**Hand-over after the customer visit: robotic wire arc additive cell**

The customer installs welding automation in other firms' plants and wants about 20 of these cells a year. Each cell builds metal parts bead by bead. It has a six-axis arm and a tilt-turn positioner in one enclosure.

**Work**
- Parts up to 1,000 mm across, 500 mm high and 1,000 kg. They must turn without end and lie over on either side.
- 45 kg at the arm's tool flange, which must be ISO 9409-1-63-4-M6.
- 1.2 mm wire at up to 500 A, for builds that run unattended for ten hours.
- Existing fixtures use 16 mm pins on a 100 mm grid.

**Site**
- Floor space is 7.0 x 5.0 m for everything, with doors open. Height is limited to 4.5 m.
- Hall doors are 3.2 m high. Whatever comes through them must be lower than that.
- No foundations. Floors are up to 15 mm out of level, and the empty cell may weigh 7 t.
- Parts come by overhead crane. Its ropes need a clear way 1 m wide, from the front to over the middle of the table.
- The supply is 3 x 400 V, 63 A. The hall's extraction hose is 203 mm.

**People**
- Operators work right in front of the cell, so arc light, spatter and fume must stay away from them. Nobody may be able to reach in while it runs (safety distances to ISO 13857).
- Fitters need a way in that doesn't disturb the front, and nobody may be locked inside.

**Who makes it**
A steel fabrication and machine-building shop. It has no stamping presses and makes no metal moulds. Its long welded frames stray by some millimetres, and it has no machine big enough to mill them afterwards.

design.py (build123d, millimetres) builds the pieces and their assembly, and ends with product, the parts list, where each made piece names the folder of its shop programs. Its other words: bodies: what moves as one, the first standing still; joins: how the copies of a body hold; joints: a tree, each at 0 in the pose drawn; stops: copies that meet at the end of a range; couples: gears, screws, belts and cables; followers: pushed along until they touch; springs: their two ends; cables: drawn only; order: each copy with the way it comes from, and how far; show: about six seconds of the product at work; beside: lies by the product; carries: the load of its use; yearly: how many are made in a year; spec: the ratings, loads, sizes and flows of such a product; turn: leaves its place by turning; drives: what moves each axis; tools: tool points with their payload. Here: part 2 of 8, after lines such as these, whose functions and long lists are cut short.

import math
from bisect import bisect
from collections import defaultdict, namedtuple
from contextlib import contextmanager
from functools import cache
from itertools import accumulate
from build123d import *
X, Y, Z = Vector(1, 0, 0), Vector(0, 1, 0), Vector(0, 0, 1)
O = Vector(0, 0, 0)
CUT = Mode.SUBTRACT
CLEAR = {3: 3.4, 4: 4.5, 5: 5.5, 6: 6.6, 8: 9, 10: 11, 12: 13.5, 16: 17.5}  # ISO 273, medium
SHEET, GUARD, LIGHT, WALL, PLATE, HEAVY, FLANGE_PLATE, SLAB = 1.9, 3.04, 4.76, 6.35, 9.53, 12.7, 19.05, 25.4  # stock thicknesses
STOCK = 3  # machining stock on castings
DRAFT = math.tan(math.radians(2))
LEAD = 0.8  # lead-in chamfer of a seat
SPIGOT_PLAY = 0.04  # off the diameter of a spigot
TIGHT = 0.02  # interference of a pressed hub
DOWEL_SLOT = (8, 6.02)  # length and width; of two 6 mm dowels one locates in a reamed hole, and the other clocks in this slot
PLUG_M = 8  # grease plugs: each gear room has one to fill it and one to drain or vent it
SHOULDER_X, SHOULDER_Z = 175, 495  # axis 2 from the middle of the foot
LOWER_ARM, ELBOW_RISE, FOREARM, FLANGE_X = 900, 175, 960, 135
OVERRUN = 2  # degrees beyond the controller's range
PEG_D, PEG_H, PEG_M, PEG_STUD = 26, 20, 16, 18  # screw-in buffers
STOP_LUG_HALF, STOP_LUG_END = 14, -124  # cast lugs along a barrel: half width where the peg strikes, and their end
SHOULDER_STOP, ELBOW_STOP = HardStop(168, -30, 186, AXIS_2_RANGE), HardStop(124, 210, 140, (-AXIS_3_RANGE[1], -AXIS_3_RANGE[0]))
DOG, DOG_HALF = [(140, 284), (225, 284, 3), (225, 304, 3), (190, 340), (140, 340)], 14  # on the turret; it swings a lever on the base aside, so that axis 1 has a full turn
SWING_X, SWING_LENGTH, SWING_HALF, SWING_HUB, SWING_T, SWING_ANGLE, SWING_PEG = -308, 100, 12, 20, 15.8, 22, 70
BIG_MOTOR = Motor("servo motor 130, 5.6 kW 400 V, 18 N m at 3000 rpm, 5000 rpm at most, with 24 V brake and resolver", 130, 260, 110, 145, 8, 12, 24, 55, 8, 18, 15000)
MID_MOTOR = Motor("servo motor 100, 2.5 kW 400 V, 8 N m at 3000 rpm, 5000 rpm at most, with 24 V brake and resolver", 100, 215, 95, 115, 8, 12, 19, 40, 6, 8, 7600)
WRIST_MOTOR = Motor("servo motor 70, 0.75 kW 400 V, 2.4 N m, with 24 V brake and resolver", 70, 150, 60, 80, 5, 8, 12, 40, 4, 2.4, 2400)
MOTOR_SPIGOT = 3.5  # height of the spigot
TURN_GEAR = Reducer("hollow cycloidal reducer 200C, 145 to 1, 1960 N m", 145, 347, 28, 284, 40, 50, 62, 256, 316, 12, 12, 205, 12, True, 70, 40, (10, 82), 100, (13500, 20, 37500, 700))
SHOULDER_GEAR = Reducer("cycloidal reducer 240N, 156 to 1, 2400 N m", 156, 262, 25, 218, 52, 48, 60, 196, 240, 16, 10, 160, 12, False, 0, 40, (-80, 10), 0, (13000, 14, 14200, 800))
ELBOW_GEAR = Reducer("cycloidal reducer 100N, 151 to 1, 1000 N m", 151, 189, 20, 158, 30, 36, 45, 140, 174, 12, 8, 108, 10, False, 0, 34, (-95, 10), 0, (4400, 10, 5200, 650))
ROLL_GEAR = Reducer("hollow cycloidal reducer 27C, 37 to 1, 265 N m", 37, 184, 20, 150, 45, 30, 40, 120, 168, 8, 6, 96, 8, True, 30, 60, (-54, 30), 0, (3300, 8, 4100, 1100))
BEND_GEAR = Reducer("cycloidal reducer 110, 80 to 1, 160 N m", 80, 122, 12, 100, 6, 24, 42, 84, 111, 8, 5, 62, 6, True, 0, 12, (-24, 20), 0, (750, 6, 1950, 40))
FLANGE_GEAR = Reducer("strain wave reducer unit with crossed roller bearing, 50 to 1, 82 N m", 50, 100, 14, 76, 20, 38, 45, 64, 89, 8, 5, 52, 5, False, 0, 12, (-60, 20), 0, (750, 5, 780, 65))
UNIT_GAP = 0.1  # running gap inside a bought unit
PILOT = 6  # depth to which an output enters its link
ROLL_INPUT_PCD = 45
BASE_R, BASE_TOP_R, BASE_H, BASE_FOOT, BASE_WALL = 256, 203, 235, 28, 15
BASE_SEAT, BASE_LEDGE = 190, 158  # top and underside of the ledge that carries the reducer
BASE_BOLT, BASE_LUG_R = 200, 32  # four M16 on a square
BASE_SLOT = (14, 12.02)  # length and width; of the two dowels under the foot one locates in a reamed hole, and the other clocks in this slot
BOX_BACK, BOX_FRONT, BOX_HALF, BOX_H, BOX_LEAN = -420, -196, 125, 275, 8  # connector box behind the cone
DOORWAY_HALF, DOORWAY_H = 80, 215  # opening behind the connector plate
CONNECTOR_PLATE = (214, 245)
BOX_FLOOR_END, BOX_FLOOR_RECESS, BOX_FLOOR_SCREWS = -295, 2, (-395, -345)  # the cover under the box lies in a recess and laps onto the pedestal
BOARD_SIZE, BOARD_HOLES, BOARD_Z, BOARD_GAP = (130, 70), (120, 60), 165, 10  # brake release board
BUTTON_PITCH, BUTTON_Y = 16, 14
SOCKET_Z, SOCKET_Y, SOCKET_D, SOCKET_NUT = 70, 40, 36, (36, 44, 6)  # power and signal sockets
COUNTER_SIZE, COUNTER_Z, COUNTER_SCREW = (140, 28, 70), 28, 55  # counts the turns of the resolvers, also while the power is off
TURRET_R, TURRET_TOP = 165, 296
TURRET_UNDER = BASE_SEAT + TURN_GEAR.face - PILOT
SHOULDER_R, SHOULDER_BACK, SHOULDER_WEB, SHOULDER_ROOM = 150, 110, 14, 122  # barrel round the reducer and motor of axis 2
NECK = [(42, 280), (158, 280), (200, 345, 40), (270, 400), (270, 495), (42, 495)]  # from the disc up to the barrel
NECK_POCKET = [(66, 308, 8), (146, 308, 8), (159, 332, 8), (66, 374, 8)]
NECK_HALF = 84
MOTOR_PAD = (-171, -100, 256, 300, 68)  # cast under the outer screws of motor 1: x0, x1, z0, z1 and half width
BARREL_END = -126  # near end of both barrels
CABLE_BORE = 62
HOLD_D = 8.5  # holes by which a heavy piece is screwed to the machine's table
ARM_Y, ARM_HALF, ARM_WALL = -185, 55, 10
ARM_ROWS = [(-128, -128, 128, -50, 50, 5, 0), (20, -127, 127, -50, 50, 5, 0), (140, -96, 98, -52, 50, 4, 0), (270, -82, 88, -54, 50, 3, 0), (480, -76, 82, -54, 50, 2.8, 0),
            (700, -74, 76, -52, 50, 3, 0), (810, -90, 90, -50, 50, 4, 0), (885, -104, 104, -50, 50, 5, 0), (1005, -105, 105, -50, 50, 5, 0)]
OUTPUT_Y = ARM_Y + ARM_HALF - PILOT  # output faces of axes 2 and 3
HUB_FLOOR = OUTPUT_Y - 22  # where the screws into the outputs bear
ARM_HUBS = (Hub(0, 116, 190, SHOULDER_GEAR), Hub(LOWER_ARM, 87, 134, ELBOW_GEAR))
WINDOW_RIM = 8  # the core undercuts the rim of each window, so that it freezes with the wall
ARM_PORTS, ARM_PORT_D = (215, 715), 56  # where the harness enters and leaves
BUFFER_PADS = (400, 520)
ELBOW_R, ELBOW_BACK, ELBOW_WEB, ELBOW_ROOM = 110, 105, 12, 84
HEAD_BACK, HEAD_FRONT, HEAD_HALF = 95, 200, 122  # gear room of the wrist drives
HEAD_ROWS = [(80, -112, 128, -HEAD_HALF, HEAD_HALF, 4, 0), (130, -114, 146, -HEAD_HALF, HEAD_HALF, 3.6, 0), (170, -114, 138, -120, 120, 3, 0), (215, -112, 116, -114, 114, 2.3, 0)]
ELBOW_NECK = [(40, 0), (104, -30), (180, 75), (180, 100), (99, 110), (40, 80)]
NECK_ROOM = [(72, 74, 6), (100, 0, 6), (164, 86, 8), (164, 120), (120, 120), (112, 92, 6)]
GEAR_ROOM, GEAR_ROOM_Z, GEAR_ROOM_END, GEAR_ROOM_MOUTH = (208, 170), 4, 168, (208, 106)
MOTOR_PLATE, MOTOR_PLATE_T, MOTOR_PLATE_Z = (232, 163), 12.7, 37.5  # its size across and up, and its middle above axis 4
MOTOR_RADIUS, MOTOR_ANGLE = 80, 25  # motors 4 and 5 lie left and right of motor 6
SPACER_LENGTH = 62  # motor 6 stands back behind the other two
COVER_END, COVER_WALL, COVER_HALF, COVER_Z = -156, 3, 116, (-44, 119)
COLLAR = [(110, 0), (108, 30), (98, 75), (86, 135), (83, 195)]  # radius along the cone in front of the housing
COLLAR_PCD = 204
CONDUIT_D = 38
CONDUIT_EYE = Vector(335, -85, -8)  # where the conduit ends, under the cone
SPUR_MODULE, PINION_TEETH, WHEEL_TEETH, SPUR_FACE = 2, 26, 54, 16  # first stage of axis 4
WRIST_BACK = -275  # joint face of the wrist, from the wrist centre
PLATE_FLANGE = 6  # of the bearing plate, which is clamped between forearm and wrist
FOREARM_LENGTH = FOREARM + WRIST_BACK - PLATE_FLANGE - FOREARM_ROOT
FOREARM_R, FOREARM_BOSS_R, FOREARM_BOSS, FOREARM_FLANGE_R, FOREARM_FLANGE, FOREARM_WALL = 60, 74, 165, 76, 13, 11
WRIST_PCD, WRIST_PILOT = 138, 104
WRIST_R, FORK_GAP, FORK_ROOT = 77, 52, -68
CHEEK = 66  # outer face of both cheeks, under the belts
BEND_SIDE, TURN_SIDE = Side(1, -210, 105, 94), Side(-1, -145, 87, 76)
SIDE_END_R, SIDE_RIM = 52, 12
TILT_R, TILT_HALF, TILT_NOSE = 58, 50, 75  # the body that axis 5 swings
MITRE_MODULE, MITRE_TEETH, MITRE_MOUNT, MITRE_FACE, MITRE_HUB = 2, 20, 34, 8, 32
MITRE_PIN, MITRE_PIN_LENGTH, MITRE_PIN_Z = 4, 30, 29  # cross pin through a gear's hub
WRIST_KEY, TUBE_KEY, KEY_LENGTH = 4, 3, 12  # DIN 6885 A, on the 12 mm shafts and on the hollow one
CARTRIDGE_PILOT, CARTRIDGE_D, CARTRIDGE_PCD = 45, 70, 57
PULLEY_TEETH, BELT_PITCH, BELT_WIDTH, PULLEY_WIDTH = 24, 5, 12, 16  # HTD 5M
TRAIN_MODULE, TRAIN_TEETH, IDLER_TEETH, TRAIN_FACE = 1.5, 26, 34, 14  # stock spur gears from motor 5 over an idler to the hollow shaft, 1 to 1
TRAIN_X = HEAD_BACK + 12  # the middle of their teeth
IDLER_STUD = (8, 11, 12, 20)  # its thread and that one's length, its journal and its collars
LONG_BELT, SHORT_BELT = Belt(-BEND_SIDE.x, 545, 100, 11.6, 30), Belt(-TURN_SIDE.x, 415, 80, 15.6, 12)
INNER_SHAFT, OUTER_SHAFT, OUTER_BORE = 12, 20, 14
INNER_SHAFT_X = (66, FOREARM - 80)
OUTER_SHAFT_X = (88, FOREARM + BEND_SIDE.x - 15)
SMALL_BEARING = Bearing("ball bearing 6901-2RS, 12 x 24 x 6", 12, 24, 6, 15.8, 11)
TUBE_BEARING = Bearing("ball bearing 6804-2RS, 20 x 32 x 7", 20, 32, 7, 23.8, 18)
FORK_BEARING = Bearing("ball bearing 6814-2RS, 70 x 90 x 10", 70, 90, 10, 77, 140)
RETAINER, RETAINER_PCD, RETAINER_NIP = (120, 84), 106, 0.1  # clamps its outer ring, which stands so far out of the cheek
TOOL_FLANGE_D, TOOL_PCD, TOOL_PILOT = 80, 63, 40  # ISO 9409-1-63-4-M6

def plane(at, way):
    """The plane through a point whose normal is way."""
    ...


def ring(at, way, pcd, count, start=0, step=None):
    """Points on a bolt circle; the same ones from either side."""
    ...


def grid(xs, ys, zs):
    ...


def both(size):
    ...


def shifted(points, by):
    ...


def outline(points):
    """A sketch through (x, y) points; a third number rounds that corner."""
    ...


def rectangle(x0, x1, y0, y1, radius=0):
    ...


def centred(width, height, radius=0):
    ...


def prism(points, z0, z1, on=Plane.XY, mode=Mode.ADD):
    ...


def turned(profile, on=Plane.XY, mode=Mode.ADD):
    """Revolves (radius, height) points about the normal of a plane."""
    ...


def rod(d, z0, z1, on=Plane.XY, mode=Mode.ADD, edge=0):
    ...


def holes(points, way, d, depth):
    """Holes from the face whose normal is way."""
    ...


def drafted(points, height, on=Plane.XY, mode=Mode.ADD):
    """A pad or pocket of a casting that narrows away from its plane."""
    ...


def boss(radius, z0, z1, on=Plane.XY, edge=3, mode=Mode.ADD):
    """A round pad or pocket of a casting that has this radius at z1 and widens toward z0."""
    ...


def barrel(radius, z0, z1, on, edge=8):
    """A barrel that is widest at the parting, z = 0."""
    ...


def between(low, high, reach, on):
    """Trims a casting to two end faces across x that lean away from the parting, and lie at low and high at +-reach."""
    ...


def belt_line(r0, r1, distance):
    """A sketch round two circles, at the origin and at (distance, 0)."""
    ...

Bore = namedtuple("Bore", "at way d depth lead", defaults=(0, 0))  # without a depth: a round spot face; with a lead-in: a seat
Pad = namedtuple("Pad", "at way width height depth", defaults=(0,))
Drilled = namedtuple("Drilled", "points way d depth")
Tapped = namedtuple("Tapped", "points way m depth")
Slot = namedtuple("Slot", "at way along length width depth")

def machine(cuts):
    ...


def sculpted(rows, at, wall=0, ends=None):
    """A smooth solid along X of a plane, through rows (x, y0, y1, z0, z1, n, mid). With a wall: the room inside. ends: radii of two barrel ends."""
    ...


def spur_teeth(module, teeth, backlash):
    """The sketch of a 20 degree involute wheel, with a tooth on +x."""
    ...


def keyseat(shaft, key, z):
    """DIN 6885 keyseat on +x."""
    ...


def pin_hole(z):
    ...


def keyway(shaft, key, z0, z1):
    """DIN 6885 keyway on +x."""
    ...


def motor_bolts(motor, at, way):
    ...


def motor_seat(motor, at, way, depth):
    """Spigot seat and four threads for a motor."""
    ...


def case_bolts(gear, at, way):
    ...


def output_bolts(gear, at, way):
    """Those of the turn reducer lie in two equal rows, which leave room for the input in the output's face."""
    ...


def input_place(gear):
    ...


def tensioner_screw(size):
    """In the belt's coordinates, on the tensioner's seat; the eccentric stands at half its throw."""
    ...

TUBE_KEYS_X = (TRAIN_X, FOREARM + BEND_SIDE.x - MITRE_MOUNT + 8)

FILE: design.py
def make_inner_shaft():
    length = INNER_SHAFT_X[1] - INNER_SHAFT_X[0]
    with BuildPart() as shaft:
        rod(INNER_SHAFT, 0, length, edge=0.5)
        pin_hole(FOREARM + TURN_SIDE.x - MITRE_PIN_Z - INNER_SHAFT_X[0])
        holes([Z * length], Z, 8, 16)
    return shaft.part


def make_outer_shaft():
    with BuildPart() as shaft:
        rod(OUTER_SHAFT, 0, OUTER_SHAFT_X[1] - OUTER_SHAFT_X[0], edge=0.5)
        rod(OUTER_BORE, 0, OUTER_SHAFT_X[1] - OUTER_SHAFT_X[0], mode=CUT)
        for x in TUBE_KEYS_X:
            keyseat(OUTER_SHAFT, TUBE_KEY, x - OUTER_SHAFT_X[0])
    return shaft.part


def make_shaft_bush():
    """Steadies the inner shaft inside the hollow one."""
    with BuildPart() as bush:
        rod(OUTER_BORE + TIGHT, 0, 15, edge=0.3)
        rod(INNER_SHAFT + 0.06, 0, 15, mode=CUT)
    return bush.part


def make_sealing_cap():
    with BuildPart() as cap:
        rod(SMALL_BEARING.outside, 0, 7, edge=0.5)
        rod(SMALL_BEARING.outside - 4, 0, 5, mode=CUT)
    return cap.part


# ================================================================ the arm
# ---------------------------------------------------------------- base: the origin is the middle of its foot
BASE_BOLTS = grid(both(BASE_BOLT), both(BASE_BOLT), BASE_FOOT)
BASE_DOWELS = ring(O, Z, 2 * BASE_R - 28, 2, 90)
LEAN = math.radians(BOX_LEAN)
BOX_FACE = Plane(origin=(BOX_BACK, 0, 0), x_dir=-Y, z_dir=(-math.cos(LEAN), 0, math.sin(LEAN)))  # the leaning back of the connector box
PLATE_SCREWS = grid(both(DOORWAY_HALF + 16), (25, 125, 225), 0)
BASE_SPOT_FACES = [Bore(p, Z, 40) for p in BASE_BOLTS]
BASE_THREADS = case_bolts(TURN_GEAR, Z * BASE_SEAT, Z)
SWING_PIVOT = Vector(SWING_X, 0, BOX_H + 5)
SWING_PEGS = [SWING_PIVOT + Vector(SWING_PEG, side * (SWING_HALF + PEG_D / 2)).rotate(Axis.Z, side * SWING_ANGLE) for side in (-1, 1)]
SWING_PAD = (110, 136)
FLOOR_SCREWS = grid(BOX_FLOOR_SCREWS, both(BOX_HALF - 10), BOX_FLOOR_RECESS)
BASE_CUTS = [
    Bore(O, -Z, 2 * (BASE_BOLTS[0].length + BASE_LUG_R + 4)),
    Pad(X * (BOX_BACK + 70), -Z, 160, 2 * BOX_HALF + 20),
    Pad(X * ((BOX_BACK - 15 + BOX_FLOOR_END) / 2), -Z, BOX_FLOOR_END - BOX_BACK + 15, 2 * BOX_HALF + 30, BOX_FLOOR_RECESS),
    Tapped(FLOOR_SCREWS, -Z, 5, 10),
    Drilled(BASE_DOWELS[:1], -Z, 12, 16),
    Slot(BASE_DOWELS[1], -Z, Y, *BASE_SLOT, 16),
    Drilled(shifted(BASE_BOLTS, -Z * BASE_FOOT), -Z, CLEAR[16], BASE_FOOT + STOCK),
    *BASE_SPOT_FACES,
    Bore(Z * BOX_H, Z, 2 * BASE_TOP_R - 14, BOX_H - BASE_H),
    Bore(Z * BASE_H, Z, TURN_GEAR.od + 5, BASE_H - BASE_SEAT),
    Bore(Z * BASE_SEAT, Z, TURN_GEAR.body, BASE_SEAT - BASE_LEDGE + 2, LEAD),
    Tapped(BASE_THREADS, Z, TURN_GEAR.m, BASE_SEAT - BASE_LEDGE),
    Pad(SWING_PIVOT + X * 28, Z, SWING_PAD[0] + 16, SWING_PAD[1] + 16),
    Tapped([SWING_PIVOT], Z, 12, BASE_WALL + 5),
    Tapped(SWING_PEGS, Z, PEG_M, BASE_WALL + 5),
    Tapped([BOX_FACE.from_local_coords(p) for p in PLATE_SCREWS], BOX_FACE.z_dir, 6, 11),
]


def box_outline(z, inset):
    return Plane.XY.offset(z) * outline(rectangle(BOX_BACK + z * math.tan(LEAN) + inset, BOX_FRONT + (BOX_H - z) * 0.3 - inset, inset + z * 0.04 - BOX_HALF, BOX_HALF - inset - z * 0.04, 10))


@cache
def arm_base_skin():
    with BuildPart() as skin:
        turned([(0, -STOCK), (BASE_R, -STOCK), (BASE_R - 2, BASE_FOOT, 6), (BASE_R - 10, BASE_FOOT + 10, 10), (BASE_TOP_R + 4, BASE_H - 30, 40), (BASE_TOP_R - 12, BASE_H + STOCK, 4), (0, BASE_H + STOCK)])
        loft([box_outline(-STOCK, 0), box_outline(BOX_H - 12, 0), box_outline(BOX_H, 10)], ruled=True)
        drafted(centred(*SWING_PAD, 10), SWING_PIVOT.Z + STOCK - BOX_H, Plane((SWING_X + 28, 0, BOX_H)))
        for bolt in BASE_BOLTS:  # feet
            along = Plane(origin=(0, 0, -STOCK), x_dir=(bolt.X, bolt.Y, 0), z_dir=Z)
            reach = math.hypot(bolt.X, bolt.Y) + BASE_LUG_R
            drafted([(BASE_R - 40, -60), (reach, -BASE_LUG_R, 22), (reach, BASE_LUG_R, 22), (BASE_R - 40, 60)], BASE_FOOT + 2 * STOCK, along)
    return skin.part


@cache
def arm_base_core():
    """The room inside, with the doorway behind it."""
    r = BASE_R - 26
    with BuildPart() as core:
        turned([(0, -STOCK), (r, -STOCK), (r - 2, BASE_FOOT), (BASE_TOP_R - 2, BASE_LEDGE, 14), (TURN_GEAR.body / 2 - STOCK - 1, BASE_LEDGE), (TURN_GEAR.body / 2 - STOCK - 1, BASE_SEAT + STOCK),
                (TURN_GEAR.od / 2 - 1, BASE_SEAT + STOCK, 3), (TURN_GEAR.od / 2 - 1, BASE_H + STOCK), (0, BASE_H + STOCK)])
        loft([box_outline(-STOCK, BASE_WALL + 4), box_outline(BOX_H - BASE_WALL, BASE_WALL + 4)], ruled=True)
        add(doorway_print())
    return core.part


def doorway_print():
    with BuildPart(mode=Mode.PRIVATE) as way:
        drafted(rectangle(BOX_BACK - 50, BOX_BACK + 70, -DOORWAY_HALF, DOORWAY_HALF, 10), DOORWAY_H + STOCK, Plane.XY.offset(-STOCK))
    return way.part


def arm_base_prints():
    """The core stands in the sand below, behind and above."""
    with BuildPart() as below:
        boss(BASE_R - 28, -STOCK, -STOCK - 50)
        drafted(rectangle(BOX_BACK + BASE_WALL + 4, BOX_FRONT, *both(BOX_HALF - BASE_WALL - 4), 10), -50, Plane.XY.offset(-STOCK))
    with BuildPart() as above:
        boss(TURN_GEAR.od / 2 - 3, BASE_H + STOCK, BASE_H + STOCK + 50)
    return [below.part, doorway_print(), above.part]


def make_arm_base():
    with BuildPart() as base:
        add(arm_base_skin())
        add(arm_base_core(), mode=CUT)
        machine(BASE_CUTS)
    return base.part


def make_box_floor():
    """Shuts the connector box from below, where it overhangs the pedestal."""
    back, front = BOX_BACK + 0.5, BOX_FLOOR_END - 0.3
    with BuildPart() as cover:
        prism([(back, -BOX_HALF, 10), (front, -BOX_HALF, 2), (front, BOX_HALF, 2), (back, BOX_HALF, 10)], 0, SHEET)
        holes(flat(FLOOR_SCREWS), -Z, CLEAR[5], SHEET)
    return cover.part


STOP_LEVER_CUTS = [Drilled([Z * SWING_T], Z, 16, SWING_T)]


def stop_lever_plate(thickness):
    with BuildPart(mode=Mode.PRIVATE) as plate:
        with BuildSketch(Plane.XY.offset((SWING_T - thickness) / 2)):
            Circle(SWING_HUB)
            SlotCenterPoint((SWING_LENGTH / 2, 0), (SWING_LENGTH, 0), 2 * SWING_HALF)
        extrude(amount=thickness)
    return plate.part


def make_stop_lever():
    """Its pivot is the origin, and it points toward axis 1. Both faces are milled, for 0.4 of end play under the head of its screw."""
    with BuildPart() as lever:
        add(stop_lever_plate(SWING_T))
        machine(STOP_LEVER_CUTS)
    return lever.part


def make_lever_screw():
    """ISO 7379, 16 x M12; the shoulder's end is z = 0."""
    with BuildPart() as screw:
        turned([(0, -18), (6, -18), (6, 0), (7.97, 0), (7.97, 16.2), (12, 16.2), (12, 27), (0, 27)])
        with BuildSketch(Plane.XY.offset(27)):
            RegularPolygon(4, 6, major_radius=False)
        extrude(amount=-6, mode=CUT)
    return screw.part


BOARD_SCREWS = grid((*both(BOARD_HOLES[0] / 2), 0), both(BOARD_HOLES[1] / 2), 0)
BOARD_POSTS = shifted(BOARD_SCREWS, Y * BOARD_Z)
BRAKE_BUTTONS = [((k - 2.5) * BUTTON_PITCH, BUTTON_Y) for k in range(6)]  # on the board, from its middle
BOARD_LAMP, BOARD_INLET = (54, 6), (-54.5, -16)
BRAKE_PLUGS = [(x, y - 36) for x, y in BRAKE_BUTTONS]
SOCKETS = grid(both(SOCKET_Y), SOCKET_Z, 0)
COUNTER_SCREWS = grid(both(COUNTER_SCREW), COUNTER_Z, 0)


def make_connector_plate():
    width, height = CONNECTOR_PLATE
    with BuildPart() as plate:
        prism(rectangle(-width / 2, width / 2, 0, height, 8), 0, GUARD)
        holes(PLATE_SCREWS, -Z, CLEAR[6], GUARD)
        holes(BOARD_POSTS, -Z, CLEAR[3], GUARD)
        holes(SOCKETS, -Z, SOCKET_D + 0.5, GUARD)
        holes(COUNTER_SCREWS, -Z, CLEAR[4], GUARD)
        holes([Vector(x, BOARD_Z + y, 0) for x, y in BRAKE_BUTTONS], -Z, 10, GUARD)
        holes([Vector(*BOARD_LAMP) + Y * BOARD_Z], -Z, 6, GUARD)
    return plate.part


# ---------------------------------------------------------------- turret: the origin is the middle of the arm's foot
SHOULDER = Vector(SHOULDER_X, 0, SHOULDER_Z)
SHOULDER_SEAT = SHOULDER + Y * (OUTPUT_Y + SHOULDER_GEAR.face)
MOTOR_1 = Z * TURRET_TOP + input_place(TURN_GEAR)
MOTOR_2 = SHOULDER + Y * SHOULDER_WEB
ALONG_Y = Plane(origin=O, x_dir=Z, z_dir=Y)  # lofts that run up, parted across y
DISC_HOLES = ring(Z * TURRET_UNDER, Z, 2 * TURRET_R - 50, 2, 90)
TURRET_CUTS = [
    Drilled(DISC_HOLES, -Z, HOLD_D, TURRET_TOP - TURRET_UNDER + 2 * STOCK),
    Bore(Z * TURRET_UNDER, -Z, 2 * TURRET_R + 40),
    Bore(Z * TURRET_UNDER, -Z, TURN_GEAR.out, PILOT, LEAD),
    Bore(Z * (TURRET_UNDER + PILOT), -Z, CABLE_BORE, TURRET_TOP - TURRET_UNDER + 2),
    Bore(Z * (TURRET_UNDER + PILOT) + input_place(TURN_GEAR), -Z, TURN_GEAR.input_d + 6, TURRET_TOP - TURRET_UNDER + 2),
    Tapped(output_bolts(TURN_GEAR, Z * (TURRET_UNDER + PILOT), Z), -Z, TURN_GEAR.out_m, 24),
    Pad(MOTOR_1 - X * 8, Z, BIG_MOTOR.square + 24, BIG_MOTOR.square + 8),
    *motor_seat(BIG_MOTOR, MOTOR_1, Z, 16),
    Bore(SHOULDER + Y * (BARREL_END + 1), -Y, SHOULDER_GEAR.od + 4, SHOULDER_SEAT.Y - BARREL_END - 1),
    Bore(SHOULDER_SEAT, -Y, SHOULDER_GEAR.body, SHOULDER_GEAR.depth + 3, LEAD),
    Tapped(case_bolts(SHOULDER_GEAR, SHOULDER_SEAT, Y), -Y, SHOULDER_GEAR.m, 18),
    Bore(MOTOR_2, Y, 1.45 * BIG_MOTOR.square),
    *motor_seat(BIG_MOTOR, MOTOR_2, Y, 16),
    Bore(MOTOR_2 - Y * (MOTOR_SPIGOT + 1), Y, SHOULDER_GEAR.input_d + 6, 2 * SHOULDER_WEB),
]


def polar(radius, angle):
    """From straight up toward +x."""
    return Vector(0, 0, radius).rotate(Axis.Y, angle)


def stop_lugs(stop, centre, root):
    """Two ribs along a barrel, from the parting to its near end."""
    beyond, half = OVERRUN + math.degrees(math.asin((PEG_D / 2 + STOP_LUG_HALF) / stop.radius)), STOP_LUG_HALF + (-ARM_Y - ARM_HALF - PEG_H) * DRAFT
    for angle in (stop.angle + stop.turns[0] - beyond, stop.angle + stop.turns[1] + beyond):
        drafted([(root, -half), (stop.reach, -half, 6), (stop.reach, half, 6), (root, half)], -STOP_LUG_END, Plane(centre, polar(1, angle), -Y))


@cache
def turret_skin():
    axis_2 = plane(SHOULDER, Y)
    rows = [(TURRET_UNDER - 12, *both(TURRET_R + 3), *both(TURRET_R + 3), 2, 0), (TURRET_UNDER + 18, *both(TURRET_R + 2), *both(TURRET_R + 2), 2, 0),
            (TURRET_TOP + 12, -TURRET_R - 2, TURRET_R - 12, *both(TURRET_R - 14), 2.1, 0)]
    with BuildPart() as skin:
        add(sculpted(rows, ALONG_Y))
        between(TURRET_UNDER - STOCK, TURRET_TOP + 1, TURRET_R, ALONG_Y)
        for side in (-1, 1):
            drafted(NECK, side * NECK_HALF, Plane.XZ)
            drafted(DOG, side * DOG_HALF, Plane.XZ)
            drafted(rectangle(*MOTOR_PAD[:4], 4), side * MOTOR_PAD[4], Plane.XZ)
        barrel(SHOULDER_R, BARREL_END, SHOULDER_BACK, axis_2)
        for side in (-1, 1):
            boss_pocket = Plane.XZ.offset(side * NECK_HALF)
            drafted(NECK_POCKET, side * (SHOULDER_WEB - NECK_HALF), boss_pocket, CUT)
        stop_lugs(SHOULDER_STOP, SHOULDER, SHOULDER_R - 16)
        boss(SHOULDER_ROOM - 4, SHOULDER_BACK, SHOULDER_WEB + STOCK, axis_2, 10, CUT)
        boss(SHOULDER_GEAR.od / 2 - STOCK, BARREL_END, SHOULDER_SEAT.Y - STOCK, axis_2, mode=CUT)
        boss(SHOULDER_GEAR.body / 2 - 2 * STOCK, SHOULDER_SEAT.Y - STOCK, -SHOULDER_WEB, axis_2, 10, CUT)
    return skin.part


def make_turret():
    with BuildPart() as turret:
        add(turret_skin())
        machine(TURRET_CUTS)
    return turret.part


# ---------------------------------------------------------------- lower arm: the origin is on axis 2
ARM_MIDDLE = ALONG_Y.offset(ARM_Y)
ARM_INNER, ARM_OUTER = ARM_Y + ARM_HALF, ARM_Y - ARM_HALF
ARM_ENDS = (ARM_ROWS[0][2], ARM_ROWS[-1][2])


def hub_cover_screws(hub, at, way):
    return ring(at, way, hub.pad + hub.window / 2, 6)


ARM_HOLES = grid(both(14), ARM_INNER, ARM_PORTS)  # they also take the ties of the harness
ARM_PEGS = [Vector(0, ARM_INNER, hub.z) + polar(stop.radius, stop.angle) for hub, stop in zip(ARM_HUBS, (SHOULDER_STOP, ELBOW_STOP))]
LOWER_ARM_CUTS = [
    Drilled(ARM_HOLES, Y, HOLD_D, ARM_HALF),
    *(cut for hub in ARM_HUBS for cut in (
        Bore(Vector(0, ARM_INNER, hub.z), Y, 2 * hub.pad + 24),
        Bore(Vector(0, ARM_INNER, hub.z), Y, hub.gear.out, PILOT, LEAD),
        Drilled(output_bolts(hub.gear, Vector(0, OUTPUT_Y, hub.z), Y), Y, CLEAR[hub.gear.out_m], OUTPUT_Y - HUB_FLOOR + STOCK),
        Bore(Vector(0, ARM_OUTER, hub.z), -Y, 2 * hub.pad + 24),
        Bore(Vector(0, HUB_FLOOR, hub.z), -Y, hub.window - 6),
        Tapped(hub_cover_screws(hub, Vector(0, ARM_OUTER, hub.z), Y), -Y, 5, WINDOW_RIM))),
    *(Bore(p, Y, 48) for p in ARM_PEGS),
    Tapped(ARM_PEGS, Y, PEG_M, PEG_STUD + 4),
    *(Bore(p, -Y, 44) for p in grid(0, ARM_OUTER - 4, BUFFER_PADS)),
    Tapped(grid(0, ARM_OUTER - 4, BUFFER_PADS), -Y, 8, 14),
]


def lower_arm_prints():
    """The core comes out at both windows and both harness ports."""
    with BuildPart(mode=Mode.PRIVATE) as prints:
        for hub in ARM_HUBS:
            boss(hub.window / 2 - 2, ARM_Y - 1, ARM_OUTER - 40, plane(Z * hub.z, Y))
        for z in ARM_PORTS:
            boss(ARM_PORT_D / 2 - 1, ARM_Y - 1, ARM_OUTER - 40, plane(Z * z, Y))
    return prints.part


@cache
def lower_arm_skin():
    with BuildPart() as skin:
        add(sculpted(ARM_ROWS, ARM_MIDDLE, ends=ARM_ENDS))
        for hub in ARM_HUBS:
            boss(hub.pad, ARM_Y + 5, ARM_INNER + STOCK, plane(Z * hub.z, Y))
            boss(hub.pad, ARM_Y - 5, ARM_OUTER - STOCK, plane(Z * hub.z, Y))
        for z in ARM_PORTS:
            boss(ARM_PORT_D / 2 + 10, ARM_Y - 5, ARM_OUTER - 4, plane(Z * z, Y))
        for z in BUFFER_PADS:
            boss(16, ARM_Y - 5, ARM_OUTER - 4 - STOCK, plane(Z * z, Y))
        for peg in ARM_PEGS:
            boss(19, ARM_Y, ARM_INNER + STOCK, plane(peg - Y * peg.Y, Y))
    return skin.part


@cache
def lower_arm_core():
    with BuildPart() as core:
        add(sculpted(ARM_ROWS, ARM_MIDDLE, ARM_WALL, ARM_ENDS))
        for hub in ARM_HUBS:
            boss(hub.pad - ARM_WALL, ARM_Y - 2, ARM_OUTER + WINDOW_RIM, plane(Z * hub.z, Y))
            boss(hub.window / 2 + 1, ARM_INNER, HUB_FLOOR - STOCK, plane(Z * hub.z, Y), mode=CUT)
        for z in BUFFER_PADS:
            boss(14, ARM_OUTER, ARM_OUTER + 22, plane(Z * z, Y), mode=CUT)
        for peg in ARM_PEGS:
            boss(17, ARM_INNER, ARM_INNER - 40, plane(peg - Y * peg.Y, Y), mode=CUT)
        add(lower_arm_prints())
    return core.part


def make_lower_arm():
    with BuildPart() as arm:
        add(lower_arm_skin())
        add(lower_arm_core(), mode=CUT)
        machine(LOWER_ARM_CUTS)
    return arm.part


def hub_cover(hub):
    rod(2 * hub.pad - 4, 0, GUARD)
    holes(hub_cover_screws(hub, O, Z), -Z, CLEAR[5], GUARD)


def make_shoulder_cover():
    with BuildPart() as cover:
        hub_cover(ARM_HUBS[0])
    return cover.part


def make_elbow_cover():
    with BuildPart() as cover:
        hub_cover(ARM_HUBS[1])
    return cover.part


# ---------------------------------------------------------------- elbow housing: the origin is on axis 3
AXIS_4 = Z * ELBOW_RISE
ELBOW_SEAT = Y * (OUTPUT_Y + ELBOW_GEAR.face)
MOTOR_3 = Y * ELBOW_WEB
ROLL_SEAT = AXIS_4 + X * HEAD_FRONT
PLATE_BACK = HEAD_BACK - MOTOR_PLATE_T
MOTOR_SIDE, MOTOR_UP = MOTOR_RADIUS * math.cos(math.radians(MOTOR_ANGLE)), MOTOR_RADIUS * math.sin(math.radians(MOTOR_ANGLE))
PLATE_BOLTS = [(y, MOTOR_PLATE_Z + z) for y in both(60) for z in both(69)]  # across and up from axis 4
COVER_BOLTS = [(y, -27) for y in both(88)] + [(y, 100) for y in both(24)]
PLATE_DOWELS = [(-40, -33), (42, 108)]
ELBOW_PLUGS = grid(138, HEAD_HALF - 2, (ELBOW_RISE + 34, ELBOW_RISE - 14))  # beside the roll pinion
ALONG_X = Plane(origin=AXIS_4, x_dir=X, z_dir=-Y)  # lofts that run along axis 4, parted across y
ELBOW_CUTS = [
    Bore(Y * (BARREL_END + 1), -Y, ELBOW_GEAR.od + 3, ELBOW_SEAT.Y - BARREL_END - 1),
    Bore(ELBOW_SEAT, -Y, ELBOW_GEAR.body, ELBOW_GEAR.depth + 3, LEAD),
    Tapped(case_bolts(ELBOW_GEAR, ELBOW_SEAT, Y), -Y, ELBOW_GEAR.m, 18),
    Bore(MOTOR_3, Y, 1.45 * MID_MOTOR.square),
    *motor_seat(MID_MOTOR, MOTOR_3, Y, 15),
    Bore(MOTOR_3 - Y * (MOTOR_SPIGOT + 1), Y, ELBOW_GEAR.input_d + 6, 2 * ELBOW_WEB),
    Pad(ROLL_SEAT, X, 2 * HEAD_HALF + 20, 2 * HEAD_HALF + 20),
    Bore(ROLL_SEAT, X, ROLL_GEAR.body, HEAD_FRONT - GEAR_ROOM_END + 2, LEAD),
    Tapped(case_bolts(ROLL_GEAR, ROLL_SEAT, X), X, ROLL_GEAR.m, 14),
    Tapped(ring(ROLL_SEAT, X, COLLAR_PCD, 4, 45), X, 5, 12),
    Pad(AXIS_4 + Vector(HEAD_BACK, 0, MOTOR_PLATE_Z + 20), -X, 2 * HEAD_HALF + 20, MOTOR_PLATE[1] + 44),
    Tapped([AXIS_4 + Vector(HEAD_BACK, y, z) for y, z in PLATE_BOLTS], -X, 6, 14),
    Drilled([AXIS_4 + Vector(HEAD_BACK, y, z) for y, z in PLATE_DOWELS], -X, 6, 10),
    *(Bore(p, Y, 20) for p in ELBOW_PLUGS),
    Tapped(ELBOW_PLUGS, Y, PLUG_M, HEAD_HALF - 2 - GEAR_ROOM[0] / 2),
]


@cache
def elbow_skin():
    axis_3 = plane(O, Y)
    with BuildPart() as skin:
        add(sculpted(HEAD_ROWS, ALONG_X))
        between(HEAD_BACK - STOCK, HEAD_FRONT + STOCK, HEAD_HALF, ALONG_X)
        for side in (-1, 1):
            drafted(ELBOW_NECK, side * 70, Plane.XZ)
        barrel(ELBOW_R, BARREL_END, ELBOW_BACK, axis_3, 4)
        stop_lugs(ELBOW_STOP, O, ELBOW_R - 16)
        boss(ELBOW_ROOM - 4, HEAD_HALF + 4, ELBOW_WEB + STOCK, axis_3, 6, CUT)
        boss(ELBOW_GEAR.od / 2 - STOCK, BARREL_END, ELBOW_SEAT.Y - STOCK, axis_3, mode=CUT)
        boss(ELBOW_GEAR.body / 2 - 2 * STOCK, ELBOW_SEAT.Y - STOCK, -ELBOW_WEB, axis_3, 10, CUT)
    return skin.part


def elbow_prints():
    """The core of the gear room comes out at the back and through the reducer's bore."""
    mouth = plane(AXIS_4 + Z * (MOTOR_UP - 4), X)
    with BuildPart(mode=Mode.PRIVATE) as prints:
        prism(centred(GEAR_ROOM_MOUTH[0] - 1, GEAR_ROOM_MOUTH[1], 40), HEAD_BACK - 40, HEAD_BACK + 30, mouth)
        rod(ROLL_GEAR.body - 2 * STOCK, GEAR_ROOM_END - 10, HEAD_FRONT + 50, plane(AXIS_4, X))
    return prints.part


@cache
def elbow_core():
    with BuildPart() as core:
        prism(centred(*GEAR_ROOM, 50), HEAD_BACK + 22, GEAR_ROOM_END, plane(AXIS_4 + Z * GEAR_ROOM_Z, X))
        prism(centred(150, 100, 45), HEAD_BACK + 22, GEAR_ROOM_END, plane(AXIS_4 + Z * 76, X))
        prism(NECK_ROOM, -50, 50, Plane.XZ)
        add(elbow_prints())
    return core.part


def make_elbow_housing():
    with BuildPart() as housing:
        add(elbow_skin())
        add(elbow_core(), mode=CUT)
        machine(ELBOW_CUTS)
    return housing.part


# the motor plate's front is z = 0; its x runs across the arm and its y up, from axis 4
SIDE_MOTORS = grid(both(MOTOR_SIDE), MOTOR_UP, -MOTOR_PLATE_T)
SPACER_SCREWS = ring(O, Z, 50, 4, 45)
SPACER_DOWELS = ring(O, Z, 54, 2)
IDLER_REACH = TRAIN_MODULE * (TRAIN_TEETH + IDLER_TEETH) / 2
IDLER_ASIDE = math.degrees(math.acos(MOTOR_RADIUS / 2 / IDLER_REACH))  # off the line from axis 4 to motor 5
IDLER_ANGLE = 180 - MOTOR_ANGLE - IDLER_ASIDE
IDLER_SEAT = (X * IDLER_REACH).rotate(Axis.Z, IDLER_ANGLE)
MOTOR_PLATE_OUTLINE = rectangle(*both(MOTOR_PLATE[0] / 2), *(MOTOR_PLATE_Z + z for z in both(MOTOR_PLATE[1] / 2)), 30)
MOTOR_PLATE_CUTS = [
    Bore(O, Z, TUBE_BEARING.outside - TIGHT, TUBE_BEARING.width, LEAD),
    Bore(-Z * TUBE_BEARING.width, Z, 28, MOTOR_PLATE_T - TUBE_BEARING.width),
    Drilled([Vector(*p, 0) for p in PLATE_BOLTS], Z, CLEAR[6], MOTOR_PLATE_T),
    *(Bore(p, -Z, WRIST_MOTOR.spigot, MOTOR_PLATE_T, LEAD) for p in SIDE_MOTORS),
    Tapped([b for p in SIDE_MOTORS for b in motor_bolts(WRIST_MOTOR, p, Z)], -Z, WRIST_MOTOR.m, MOTOR_PLATE_T),
    Drilled(SPACER_SCREWS, Z, CLEAR[5], MOTOR_PLATE_T),
    Drilled([*SPACER_DOWELS, Vector(PLATE_DOWELS[0])], Z, 6, MOTOR_PLATE_T),
    Slot(Vector(PLATE_DOWELS[1]), Z, Vector(PLATE_DOWELS[1]) - Vector(PLATE_DOWELS[0]), *DOWEL_SLOT, 8),
    Tapped([IDLER_SEAT], Z, IDLER_STUD[0], MOTOR_PLATE_T),
    Tapped([Vector(*p, -MOTOR_PLATE_T) for p in COVER_BOLTS], -Z, 5, MOTOR_PLATE_T),
]

def make_motor_plate():
    with BuildPart() as plate:
        prism(MOTOR_PLATE_OUTLINE, -MOTOR_PLATE_T, 0)
        machine(MOTOR_PLATE_CUTS)
    return plate.part


SPACER_OUTLINE = centred(WRIST_MOTOR.square, WRIST_MOTOR.square, 4)
SPACER_CUTS = [
    Bore(O, Z, 36, SPACER_LENGTH / 2),
    Tapped(SPACER_SCREWS, Z, 5, 12),
    Drilled(SPACER_DOWELS[:1], Z, 6, 10),
    Slot(SPACER_DOWELS[1], Z, X, *DOWEL_SLOT, 8),
    Drilled([Vector(0, -WRIST_MOTOR.square / 2, -11)], -Y, 14, WRIST_MOTOR.square / 2 - 14),  # for the key that clamps the coupling
    *motor_seat(WRIST_MOTOR, -Z * SPACER_LENGTH, -Z, 12),
    Bore(Z * (MOTOR_SPIGOT + 1 - SPACER_LENGTH), -Z, 36, SPACER_LENGTH / 2 - MOTOR_SPIGOT),
]


def make_motor_spacer():
    with BuildPart() as spacer:
        prism(SPACER_OUTLINE, -SPACER_LENGTH, 0)
        machine(SPACER_CUTS)
    return spacer.part


COUPLING_X = (PLATE_BACK - SPACER_LENGTH + 14, PLATE_BACK - 1)


def make_coupling():
    """A clamping bellows coupling, keyed to the motor."""
    length = COUPLING_X[1] - COUPLING_X[0]
    with BuildPart() as coupling:
        rod(30, 0, length, edge=1)
        for z in (19, 23, 27):
            turned(rectangle(12, 16, z, z + 1.5), mode=CUT)
        rod(INNER_SHAFT - TIGHT, 0, length, mode=CUT)
        rod(WRIST_MOTOR.shaft, 0, 28, mode=CUT)
        keyway(WRIST_MOTOR.shaft, WRIST_MOTOR.key, 0, 28)
    return coupling.part


WHEEL_X = HEAD_FRONT + ROLL_GEAR.input_z[0] - SPUR_FACE  # rear face of both spur gears
PINION_X = HEAD_BACK + 3
BACKLASH = 0.08  # a module
PINION_PROFILE = [(6, 0), (13.5, 0), (14, 0.5), (14, WHEEL_X - PINION_X), (SPUR_MODULE * (PINION_TEETH / 2 + 1), WHEEL_X - PINION_X), (SPUR_MODULE * (PINION_TEETH / 2 + 1), WHEEL_X - PINION_X + SPUR_FACE),
                  (6, WHEEL_X - PINION_X + SPUR_FACE)]
WHEEL_PROFILE = [(ROLL_GEAR.bore / 2, 0), (SPUR_MODULE * (WHEEL_TEETH / 2 + 1), 0), (SPUR_MODULE * (WHEEL_TEETH / 2 + 1), SPUR_FACE), (36, SPUR_FACE), (36, SPUR_FACE + 4), (ROLL_GEAR.input_d / 2 + 0.57, SPUR_FACE + 4),
                 (ROLL_GEAR.input_d / 2 + 0.07, SPUR_FACE + 3.5), (ROLL_GEAR.input_d / 2 + 0.07, SPUR_FACE), (ROLL_GEAR.bore / 2, SPUR_FACE)]


def cut_teeth(module, teeth):
    extrude(spur_teeth(module, teeth, BACKLASH * module), 200, both=True, mode=Mode.INTERSECT)


def make_roll_pinion():
    with BuildPart() as pinion:
        turned(PINION_PROFILE)
        cut_teeth(SPUR_MODULE, PINION_TEETH)
        keyway(WRIST_MOTOR.shaft, WRIST_MOTOR.key, 0, PINION_PROFILE[-1][1])
    return pinion.part


def make_roll_wheel():
    with BuildPart() as wheel:
        turned(WHEEL_PROFILE)
        cut_teeth(SPUR_MODULE, WHEEL_TEETH)
        holes(ring(O, Z, ROLL_INPUT_PCD, 6), -Z, CLEAR[5], SPUR_FACE)
    return wheel.part


def make_spur_gear(teeth, bore, key=0):
    """A stock gear of the train of motor 5; the middle of its teeth is z = 0."""
    with BuildPart() as gear:
        prism(spur_teeth(TRAIN_MODULE, teeth, BACKLASH * TRAIN_MODULE), *both(TRAIN_FACE / 2))
        rod(bore, *both(TRAIN_FACE / 2), mode=CUT)
        if key:
            keyway(bore, key, *both(TRAIN_FACE / 2))
    return gear.part


def make_idler_stud():
    m, thread, journal, collar = IDLER_STUD
    low, high = (TRAIN_X - HEAD_BACK + v for v in both(TRAIN_FACE / 2 + UNIT_GAP))
    with BuildPart() as stud:
        rod(m, -thread, 1, edge=0.6)
        rod(collar, 0, high + 4, edge=0.5)
        turned(rectangle(journal / 2, collar, low, high), mode=CUT)
        with BuildSketch(Plane.XY.offset(high + 4)):
            RegularPolygon(3, 6, major_radius=False)
        extrude(amount=-5, mode=CUT)
    return stud.part


COVER_LENGTH = PLATE_BACK - COVER_END
COVER_PORT = Vector(COVER_HALF, 78, 30 - COVER_LENGTH)


def make_motor_cover():
    """Hood over the three wrist motors; its rim is z = 0, on the back of the motor plate."""
    low, high = COVER_Z

    def section(z, inset, taper):
        return Plane.XY.offset(z) * outline(rectangle(inset + taper / 2 - COVER_HALF, COVER_HALF - inset - taper / 2, low + inset, high - inset - taper, 30 - inset))

    with BuildPart() as cover:
        loft([section(0, 0, 0), section(8 - COVER_LENGTH, 0, 3), section(-COVER_LENGTH, 8, 3)], ruled=True)
        loft([section(0, COVER_WALL, 0), section(9 - COVER_LENGTH, COVER_WALL, 3), section(COVER_WALL - COVER_LENGTH, COVER_WALL + 6, 3)], ruled=True, mode=CUT)
        for x, y in COVER_BOLTS:  # each screw lies at the end of a channel
            out = math.copysign(1, y)
            rim = high if out > 0 else low
            rod(20, 0.5 - COVER_LENGTH, 0, Plane((x, y, 0)))
            prism(rectangle(x - 4, x + 4, *sorted((y, rim - out * 1.5))), -40, 0)
            rod(14, -COVER_LENGTH, -6, Plane((x, y, 0)), CUT)
            rod(CLEAR[5], -6, 0, Plane((x, y, 0)), CUT)
        holes([COVER_PORT], X, 34, 12)
    return cover.part


def make_forearm_cone():
    """Cover in front of the elbow housing, with the eye that ends the conduit. Its rim is z = 0, and y points up."""
    eye = Vector(CONDUIT_EYE.Y, CONDUIT_EYE.Z - ELBOW_RISE, CONDUIT_EYE.X - HEAD_FRONT)
    inside = [(FOREARM_FLANGE_R + 1, COLLAR[-1][1]), (FOREARM_FLANGE_R + 1, COLLAR[-1][1] - 8), *((r - 4, z) for r, z in COLLAR[-2:0:-1]), (COLLAR[0][0] - 4, 12), (ROLL_GEAR.od / 2 + 2, 8), (ROLL_GEAR.od / 2 + 2, 0)]
    bolts = ring(O, Z, COLLAR_PCD, 4, 45)
    with BuildPart() as cone:
        turned([(0, 0), COLLAR[0], *((r, z, 60) for r, z in COLLAR[1:-1]), (*COLLAR[-1], 3), (0, COLLAR[-1][1])])
        toward = Vector(eye.X, eye.Y, 0)
        prism([(80, 40), (toward.length - 20, eye.Z - 26), (toward.length - 20, eye.Z + 26), (70, eye.Z + 26)], -9, 9, Plane(O, toward, toward.cross(Z)))
        rod(CONDUIT_D + 24, -32, 32, plane(eye, CONDUIT_WAY_ON_CONE), edge=5)
        rod(CONDUIT_D + 2, -60, 60, plane(eye, CONDUIT_WAY_ON_CONE), CUT)
        turned([(0, 0), (0, COLLAR[-1][1]), *inside], mode=CUT)
        for bolt in bolts:
            rod(16, 0, 8, Plane(bolt))
            rod(12, 8, 110, Plane(bolt), CUT)
        holes(bolts, -Z, CLEAR[5], 8)
    return cone.part


CONDUIT_WAY = Vector(0.6, 0.6, -0.5).normalized()
CONDUIT_WAY_ON_CONE = Vector(CONDUIT_WAY.Y, CONDUIT_WAY.Z, CONDUIT_WAY.X)

# ---------------------------------------------------------------- forearm: its root is z = 0
FOREARM_BORE = 2 * (FOREARM_R - FOREARM_WALL)
FLANGE_BACK = FOREARM_LENGTH - FOREARM_FLANGE
FOREARM_ROOT_BORE = 68
RELIEF = 6  # turned behind the flange, for the heads of its screws
FOREARM_CUTS = [Bore(O, -Z, 200), Bore(O, -Z, ROLL_GEAR.out, PILOT, LEAD), Tapped(output_bolts(ROLL_GEAR, Z * PILOT, Z), -Z, ROLL_GEAR.out_m, 17),
                Drilled(ring(Z * FOREARM_LENGTH, Z, WRIST_PCD, 8, 22.5), Z, CLEAR[6], FOREARM_FLANGE)]


@cache
def forearm_skin():
    end, rim, parting = FOREARM_LENGTH + STOCK, FOREARM_FLANGE_R + STOCK, Plane(O, Z, X)
    with BuildPart() as skin:
        rod(2 * rim, FLANGE_BACK - 10, end + 10)
        between(FLANGE_BACK - STOCK, end + 5, rim, parting)
        turned([(0, -10), (FOREARM_BOSS_R, -10), (FOREARM_BOSS_R, FOREARM_BOSS, 8), (FOREARM_R, FOREARM_BOSS + 14, 12), (FOREARM_R, FLANGE_BACK - 8, 6), (FOREARM_R + 4, FLANGE_BACK - 2), (0, FLANGE_BACK - 2)])
        between(-STOCK, end, rim, parting)
    return skin.part


@cache
def forearm_core():
    root, bore, wide = FOREARM_ROOT_BORE / 2, FOREARM_BORE / 2 - 2, FOREARM_BOSS_R - FOREARM_WALL
    with BuildPart() as core:
        turned([(0, -60), (root, -60), (root, 32, 5), (wide, 42, 8), (wide, FOREARM_BOSS - 8, 8), (bore + 2, FOREARM_BOSS + 10, 8), (bore + 2, FLANGE_BACK - 40), (bore, FLANGE_BACK - 20), (bore, FOREARM_LENGTH + 60), (0, FOREARM_LENGTH + 60)])
    return core.part


def make_forearm():
    top = FOREARM_LENGTH
    with BuildPart() as tube:
        add(forearm_skin())
        add(forearm_core(), mode=CUT)
        machine([*FOREARM_CUTS, Bore(Z * top, Z, 200), Bore(Z * top, Z, WRIST_PILOT, PILOT, LEAD)])
        turned(rectangle(FOREARM_FLANGE_R, 100, FLANGE_BACK - RELIEF, top), mode=CUT)
        turned(rectangle(FOREARM_R + 2.5, 100, FLANGE_BACK - RELIEF, FLANGE_BACK), mode=CUT)
    return tube.part


def make_bearing_plate():
    """Carries the hollow shaft. The wrist's screws clamp its flange, and its two spigots centre the wrist on the forearm; the wrist's joint face is z = 0."""
    r, seat, rim, front, back = WRIST_PILOT / 2 - SPIGOT_PLAY, (TUBE_BEARING.outside - TIGHT) / 2, FOREARM_FLANGE_R, PILOT - 0.1, 0.5 - PILOT - PLATE_FLANGE
    with BuildPart() as plate:
        turned([(14, back), (r - LEAD, back), (r, back + LEAD), (r, -PLATE_FLANGE), (rim - 0.5, -PLATE_FLANGE), (rim, 0.5 - PLATE_FLANGE), (rim, -0.5), (rim - 0.5, 0), (r, 0), (r, front - LEAD), (r - LEAD, front),
                (seat + 0.5, front), (seat, front - 0.5), (seat, front - TUBE_BEARING.width), (14, front - TUBE_BEARING.width)])
        holes(ring(O, Z, WRIST_PCD, 8, 22.5), Z, CLEAR[6], PLATE_FLANGE)
    return plate.part


# ---------------------------------------------------------------- wrist: the origin is its centre
WRIST_ROWS = [(WRIST_BACK - 15, *both(WRIST_R + 2), *both(WRIST_R + 2), 2, 0), (-235, *both(WRIST_R + 1), *both(WRIST_R + 1), 2.2, 0), (-150, *both(WRIST_R - 3), *both(WRIST_R - 1), 2.6, 0), (-75, *both(WRIST_R - 14), *both(WRIST_R - 8), 3, 0)]
BEND_SEAT = Y * (CHEEK + BEND_GEAR.flange)  # z = 0 of the reducer of axis 5
NOSE_BEARING_X = INNER_SHAFT_X[1] - FOREARM - SMALL_BEARING.width


def side_outline(side, inset):
    return belt_line(WRIST_R + 2 - inset, SIDE_END_R + 2 - inset, -side.x).rotate(Axis.Z, 180)


def side_screws(side):
    """Round the rim of a side, as (x, z)."""
    big, small = WRIST_R - 8, SIDE_END_R - 8
    middle = (big + small) / 2 + 0.5
    return [(big * math.cos(a), big * math.sin(a)) for a in map(math.radians, (-90, -30, 30, 90))] + [(side.x / 2, z) for z in both(middle)] + [(side.x - small * 0.6, z) for z in both(small * 0.8)]


def cartridge_seat(at, way, depth):
    return [Bore(at, way, CARTRIDGE_PILOT, depth, LEAD), Tapped(ring(at, way, CARTRIDGE_PCD, 4, 45), way, 4, 9)]


def belt_frame(side):
    """On axis 5, in the middle of a side's belt, with x toward the cross shaft."""
    return Plane(Y * (side.way * side.belt), -X, Y * side.way)


WRIST_BELTS = ((BEND_SIDE, LONG_BELT), (TURN_SIDE, SHORT_BELT))
WRIST_PLUGS = grid(-228, 4 - WRIST_R, both(12))
RETAINER_SEAT = Y * (RETAINER_NIP - CHEEK)
WRIST_CUTS = [
    *(cut for side, size in WRIST_BELTS for seat in [belt_frame(side).from_local_coords(tensioner_screw(size))] for cut in (Bore(seat, Y * side.way, 32), Tapped([seat], Y * side.way, 6, 15))),
    *(Bore(p, -Y, 20) for p in WRIST_PLUGS),
    Tapped(WRIST_PLUGS, -Y, PLUG_M, 16),
    *(cut for s in (BEND_SIDE, TURN_SIDE) for cut in (
        Pad(Vector(s.x / 2 + 10, s.way * s.rim, 0), Y * s.way, 160 - s.x, 2 * WRIST_R + 20),
        Tapped([Vector(x, s.way * s.rim, z) for x, z in side_screws(s)], Y * s.way, 4, 9),
        Bore(Vector(s.x, s.way * CHEEK, 0), Y * s.way, CARTRIDGE_D + 2, CHEEK - TILT_HALF),
        *cartridge_seat(Vector(s.x, s.way * TILT_HALF, 0), Y * s.way, 17))),
    Bore(Y * CHEEK, Y, BEND_GEAR.od + 2),
    Bore(Y * CHEEK, Y, BEND_GEAR.body, CHEEK - FORK_GAP + 1, LEAD),
    Tapped(case_bolts(BEND_GEAR, Y * CHEEK, Y), Y, BEND_GEAR.m, CHEEK - FORK_GAP),
    Bore(RETAINER_SEAT, -Y, RETAINER[0] + 2),
    Bore(RETAINER_SEAT, -Y, FORK_BEARING.outside - TIGHT, FORK_BEARING.width - RETAINER_NIP, LEAD),
    Tapped(ring(RETAINER_SEAT, Y, RETAINER_PCD, 4, 45), -Y, 4, 9),
    Bore(Y * (FORK_BEARING.width - CHEEK), -Y, FORK_BEARING.outside - 6, 5),
    Bore(X * WRIST_BACK, -X, 2 * WRIST_R + 30),
    Bore(X * WRIST_BACK, -X, WRIST_PILOT, PILOT, LEAD),
    Tapped(ring(X * WRIST_BACK, X, WRIST_PCD, 8, 22.5), -X, 6, 14),
    Bore(X * FORK_ROOT, X, SMALL_BEARING.outside - TIGHT / 2, FORK_ROOT - NOSE_BEARING_X),
    Drilled([X * NOSE_BEARING_X], X, SMALL_BEARING.outside - 4, 36),
]


@cache
def wrist_skin():
    with BuildPart() as skin:
        add(sculpted(WRIST_ROWS, Plane(origin=O, x_dir=X, z_dir=-Y)))
        between(WRIST_BACK - STOCK, 0, WRIST_R, Plane(origin=O, x_dir=X, z_dir=-Y))
        for side in (BEND_SIDE, TURN_SIDE):
            face, top = plane(O, Y * side.way), side.rim + STOCK
            loft([face * side_outline(side, 0), face.offset(top) * side_outline(side, top * DRAFT * 0.75)], ruled=True)
        for side in (BEND_SIDE, TURN_SIDE):  # rooms for the belts
            face, top = plane(O, Y * side.way), side.rim + STOCK
            loft([face.offset(CHEEK + 1.5) * side_outline(side, SIDE_RIM + 4.6), face.offset(top) * side_outline(side, SIDE_RIM + 3)], ruled=True, mode=CUT)
    return skin.part


def fork_gap():
    """Between the cheeks; the root is a wedge, so that the flange can swing 120 degrees each way."""
    with BuildPart(mode=Mode.PRIVATE) as gap:
        prism([(FORK_ROOT, -12), (FORK_ROOT - 64, -120), (120, -120), (120, 120), (FORK_ROOT - 64, 120), (FORK_ROOT, 12)], -FORK_GAP, FORK_GAP, Plane.XZ)
    return gap.part


def fork_print():
    with BuildPart(mode=Mode.PRIVATE) as seat:
        for side in (-1, 1):
            drafted(rectangle(FORK_ROOT - 50, 120, -120, 120, 10), side * FORK_GAP, Plane.XZ)
    return seat.part


@cache
def wrist_core():
    with BuildPart() as core:
        turned([(0, WRIST_BACK - 70), (WRIST_PILOT / 2 - 4, WRIST_BACK - 70), (WRIST_PILOT / 2 - 4, WRIST_BACK + 16), (34, WRIST_BACK + 32), (0, WRIST_BACK + 32)], Plane.YZ)
        prism([(WRIST_BACK + 14, -40), (WRIST_BACK + 40, -60, 20), (-150, -56, 20), (-119, -28, 8), (-119, 28, 8), (-150, 56, 20), (WRIST_BACK + 40, 60, 20), (WRIST_BACK + 14, 40)], -26, 26, Plane.XZ)
        prism(centred(70, 76, 12), WRIST_BACK + 24, -121, Plane.YZ)
        for side, ends in ((TURN_SIDE, (WRIST_BACK + 25, TURN_SIDE.x - 45)), (BEND_SIDE, (BEND_SIDE.x + 45, -112))):  # opposite each cross shaft
            prism(rectangle(*sorted((0, side.way * 57)), -37, 37, 18), *ends, Plane.YZ)
    return core.part


def make_wrist_housing():
    with BuildPart() as housing:
        add(wrist_skin())
        add([wrist_core(), fork_gap()], mode=CUT)
        machine(WRIST_CUTS)
    return housing.part


def make_bearing_retainer():
    with BuildPart() as retainer:
        turned(rectangle(RETAINER[1] / 2, RETAINER[0] / 2, 0, SHEET))
        holes(ring(O, Z, RETAINER_PCD, 4, 45), -Z, CLEAR[4], SHEET)
    return retainer.part


def wrist_cover(side):
    prism(side_outline(side, 4.5), 0, GUARD)
    holes([Vector(*p, 0) for p in side_screws(side)], -Z, CLEAR[4], GUARD)


def make_long_wrist_cover():
    with BuildPart() as cover:
        wrist_cover(BEND_SIDE)
    return cover.part


def make_short_wrist_cover():
    with BuildPart() as cover:
        wrist_cover(TURN_SIDE)
    return cover.part


BEND_OUTPUT = BEND_SEAT - Y * BEND_GEAR.face
TILT_PLUGS = [(Vector(43, 0, 0) + way * TILT_HALF, way) for way in (Z, -Z)]
TILT_CUTS = [
    *(Tapped([at], way, PLUG_M, TILT_HALF - 22) for at, way in TILT_PLUGS),
    Bore(Y * TILT_HALF, Y, BEND_GEAR.out, TILT_HALF - BEND_OUTPUT.Y, LEAD),
    Tapped(output_bolts(BEND_GEAR, BEND_OUTPUT, Y), Y, BEND_GEAR.out_m, 11),
    *cartridge_seat(-Y * TILT_HALF, -Y, TILT_HALF + 23),
    Bore(X * TILT_NOSE, X, FLANGE_GEAR.body, FLANGE_GEAR.depth + 2, LEAD),
    Bore(X * (TILT_NOSE - FLANGE_GEAR.depth - 2), X, 46, TILT_NOSE - FLANGE_GEAR.depth - 2),
    Tapped(case_bolts(FLANGE_GEAR, X * TILT_NOSE, X), X, FLANGE_GEAR.m, 13),
]


def tilt_outline():
    touch = math.sqrt(TILT_R ** 2 - TILT_HALF ** 2)
    with BuildSketch(mode=Mode.PRIVATE) as sketch:
        Circle(TILT_R)
        add(outline(rectangle(0, TILT_NOSE, -TILT_HALF, TILT_HALF)))
        fillet([v for v in sketch.vertices() if abs(v.X - touch) < 0.1], 25)
    return sketch.sketch


def make_tilt_body():
    with BuildPart() as body:
        prism(tilt_outline(), -TILT_HALF, TILT_HALF, Plane.XZ)
        machine(TILT_CUTS)
    return body.part


CARTRIDGE_Z = (MITRE_MOUNT + 1, CHEEK)  # like its shaft, it is measured from the apex of its mitre gear
CARTRIDGE_SCREWS = ring(Z * CARTRIDGE_Z[1], Z, CARTRIDGE_PCD, 4, 45)
CARTRIDGE_CUTS = [Drilled(CARTRIDGE_SCREWS, Z, CLEAR[4], CARTRIDGE_Z[1] - TILT_HALF), *(Bore(p, Z, 8, 4) for p in CARTRIDGE_SCREWS)]


@cache
def cartridge_blank():
    (low, high), seat, width = CARTRIDGE_Z, (SMALL_BEARING.outside - TIGHT / 2) / 2, SMALL_BEARING.width
    pilot, r = (CARTRIDGE_PILOT - SPIGOT_PLAY) / 2, (CARTRIDGE_D + TIGHT) / 2
    with BuildPart() as blank:
        turned([(seat, low + 0.5), (seat + 0.5, low), (pilot - LEAD, low), (pilot, low + LEAD), (pilot, TILT_HALF), (r - 0.5, TILT_HALF), (r, TILT_HALF + 0.5), (r, high - 0.5), (r - 0.5, high), (seat + 0.5, high), (seat, high - 0.5),
                (seat, high - width), (10, high - width), (10, low + width), (seat, low + width)])
    return blank.part


def make_cartridge():
    """Carries a cross shaft on two bearings; the one in the tilt body is also the trunnion of axis 5."""
    with BuildPart() as cartridge:
        add(cartridge_blank())
        machine(CARTRIDGE_CUTS)
    return cartridge.part


def cross_shaft_profile(side):
    r, low, high = INNER_SHAFT / 2, 16, side.belt + PULLEY_WIDTH / 2
    collar = (CARTRIDGE_Z[1], side.belt - PULLEY_WIDTH / 2)
    return [(0, low), (r - 0.5, low), (r, low + 0.5), (r, collar[0]), (7.5, collar[0]), (7.5, collar[1]), (r, collar[1]), (r, high - 0.5), (r - 0.5, high), (0, high)]


def cross_shaft(side):
    turned(cross_shaft_profile(side))
    keyseat(INNER_SHAFT, WRIST_KEY, side.belt)
    pin_hole(MITRE_PIN_Z)


def make_long_cross_shaft():
    with BuildPart() as shaft:
        cross_shaft(BEND_SIDE)
    return shaft.part


def make_short_cross_shaft():
    with BuildPart() as shaft:
        cross_shaft(TURN_SIDE)
    return shaft.part


FLANGE_T = FLANGE_X - TILT_NOSE - FLANGE_GEAR.face
TOOL_FLANGE_CUTS = [Drilled(output_bolts(FLANGE_GEAR, O, Z), Z, CLEAR[5], FLANGE_T), *(Bore(p, Z, 9.5, 7) for p in output_bolts(FLANGE_GEAR, O, Z)), Tapped(ring(O, Z, TOOL_PCD, 4, 45), Z, 6, 10),
                    Drilled(ring(O, Z, TOOL_PCD, 1, 90), Z, 6, 8)]


@cache
def tool_flange_blank():
    r, seat, low = TOOL_FLANGE_D / 2, FLANGE_GEAR.out / 2, -FLANGE_T - 4
    with BuildPart() as blank:
        turned([(8, -FLANGE_T), (seat, -FLANGE_T), (seat, low + 0.5), (seat + 0.5, low), (r - 0.5, low), (r, low + 0.5), (r, -1), (r - 1, 0), (TOOL_PILOT / 2 + 0.5, 0), (TOOL_PILOT / 2, -0.5), (TOOL_PILOT / 2, -6), (8, -6)])
    return blank.part


def make_tool_flange():
    """Its working face is z = 0."""
    with BuildPart() as flange:
        add(tool_flange_blank())
        machine(TOOL_FLANGE_CUTS)
    return flange.part


# ================================================================ the torch
def folded(points, t, z0, z1, on=Plane.XY, radius=None):
    """A strip bent along a line of points; its thickness lies to the left of that line."""
    radius = radius or bend_radius(t)
    line = [Vector(*p) for p in points]
    ways = [(b - a).normalized() for a, b in zip(line, line[1:])]
    left = [Z.cross(w) for w in ways]
    near, far = [tuple(points[0])], [tuple(line[0] + left[0] * t)[:2]]
    for p, a, b, u, v in zip(line[1:], left, left[1:], ways, ways[1:]):
        inner_is_far = u.cross(v).Z > 0
        near.append((p.X, p.Y, radius + t * inner_is_far))
        far.append((*tuple(p + (a + b) * (t / (1 + a.dot(b))))[:2], radius + t * (not inner_is_far)))
    return prism(near + [tuple(points[-1]), tuple(line[-1] + left[-1] * t)[:2]] + far[::-1], z0, z1, on)


def bend_radius(t):
    return math.ceil(t if t < 6 else 1.5 * t)
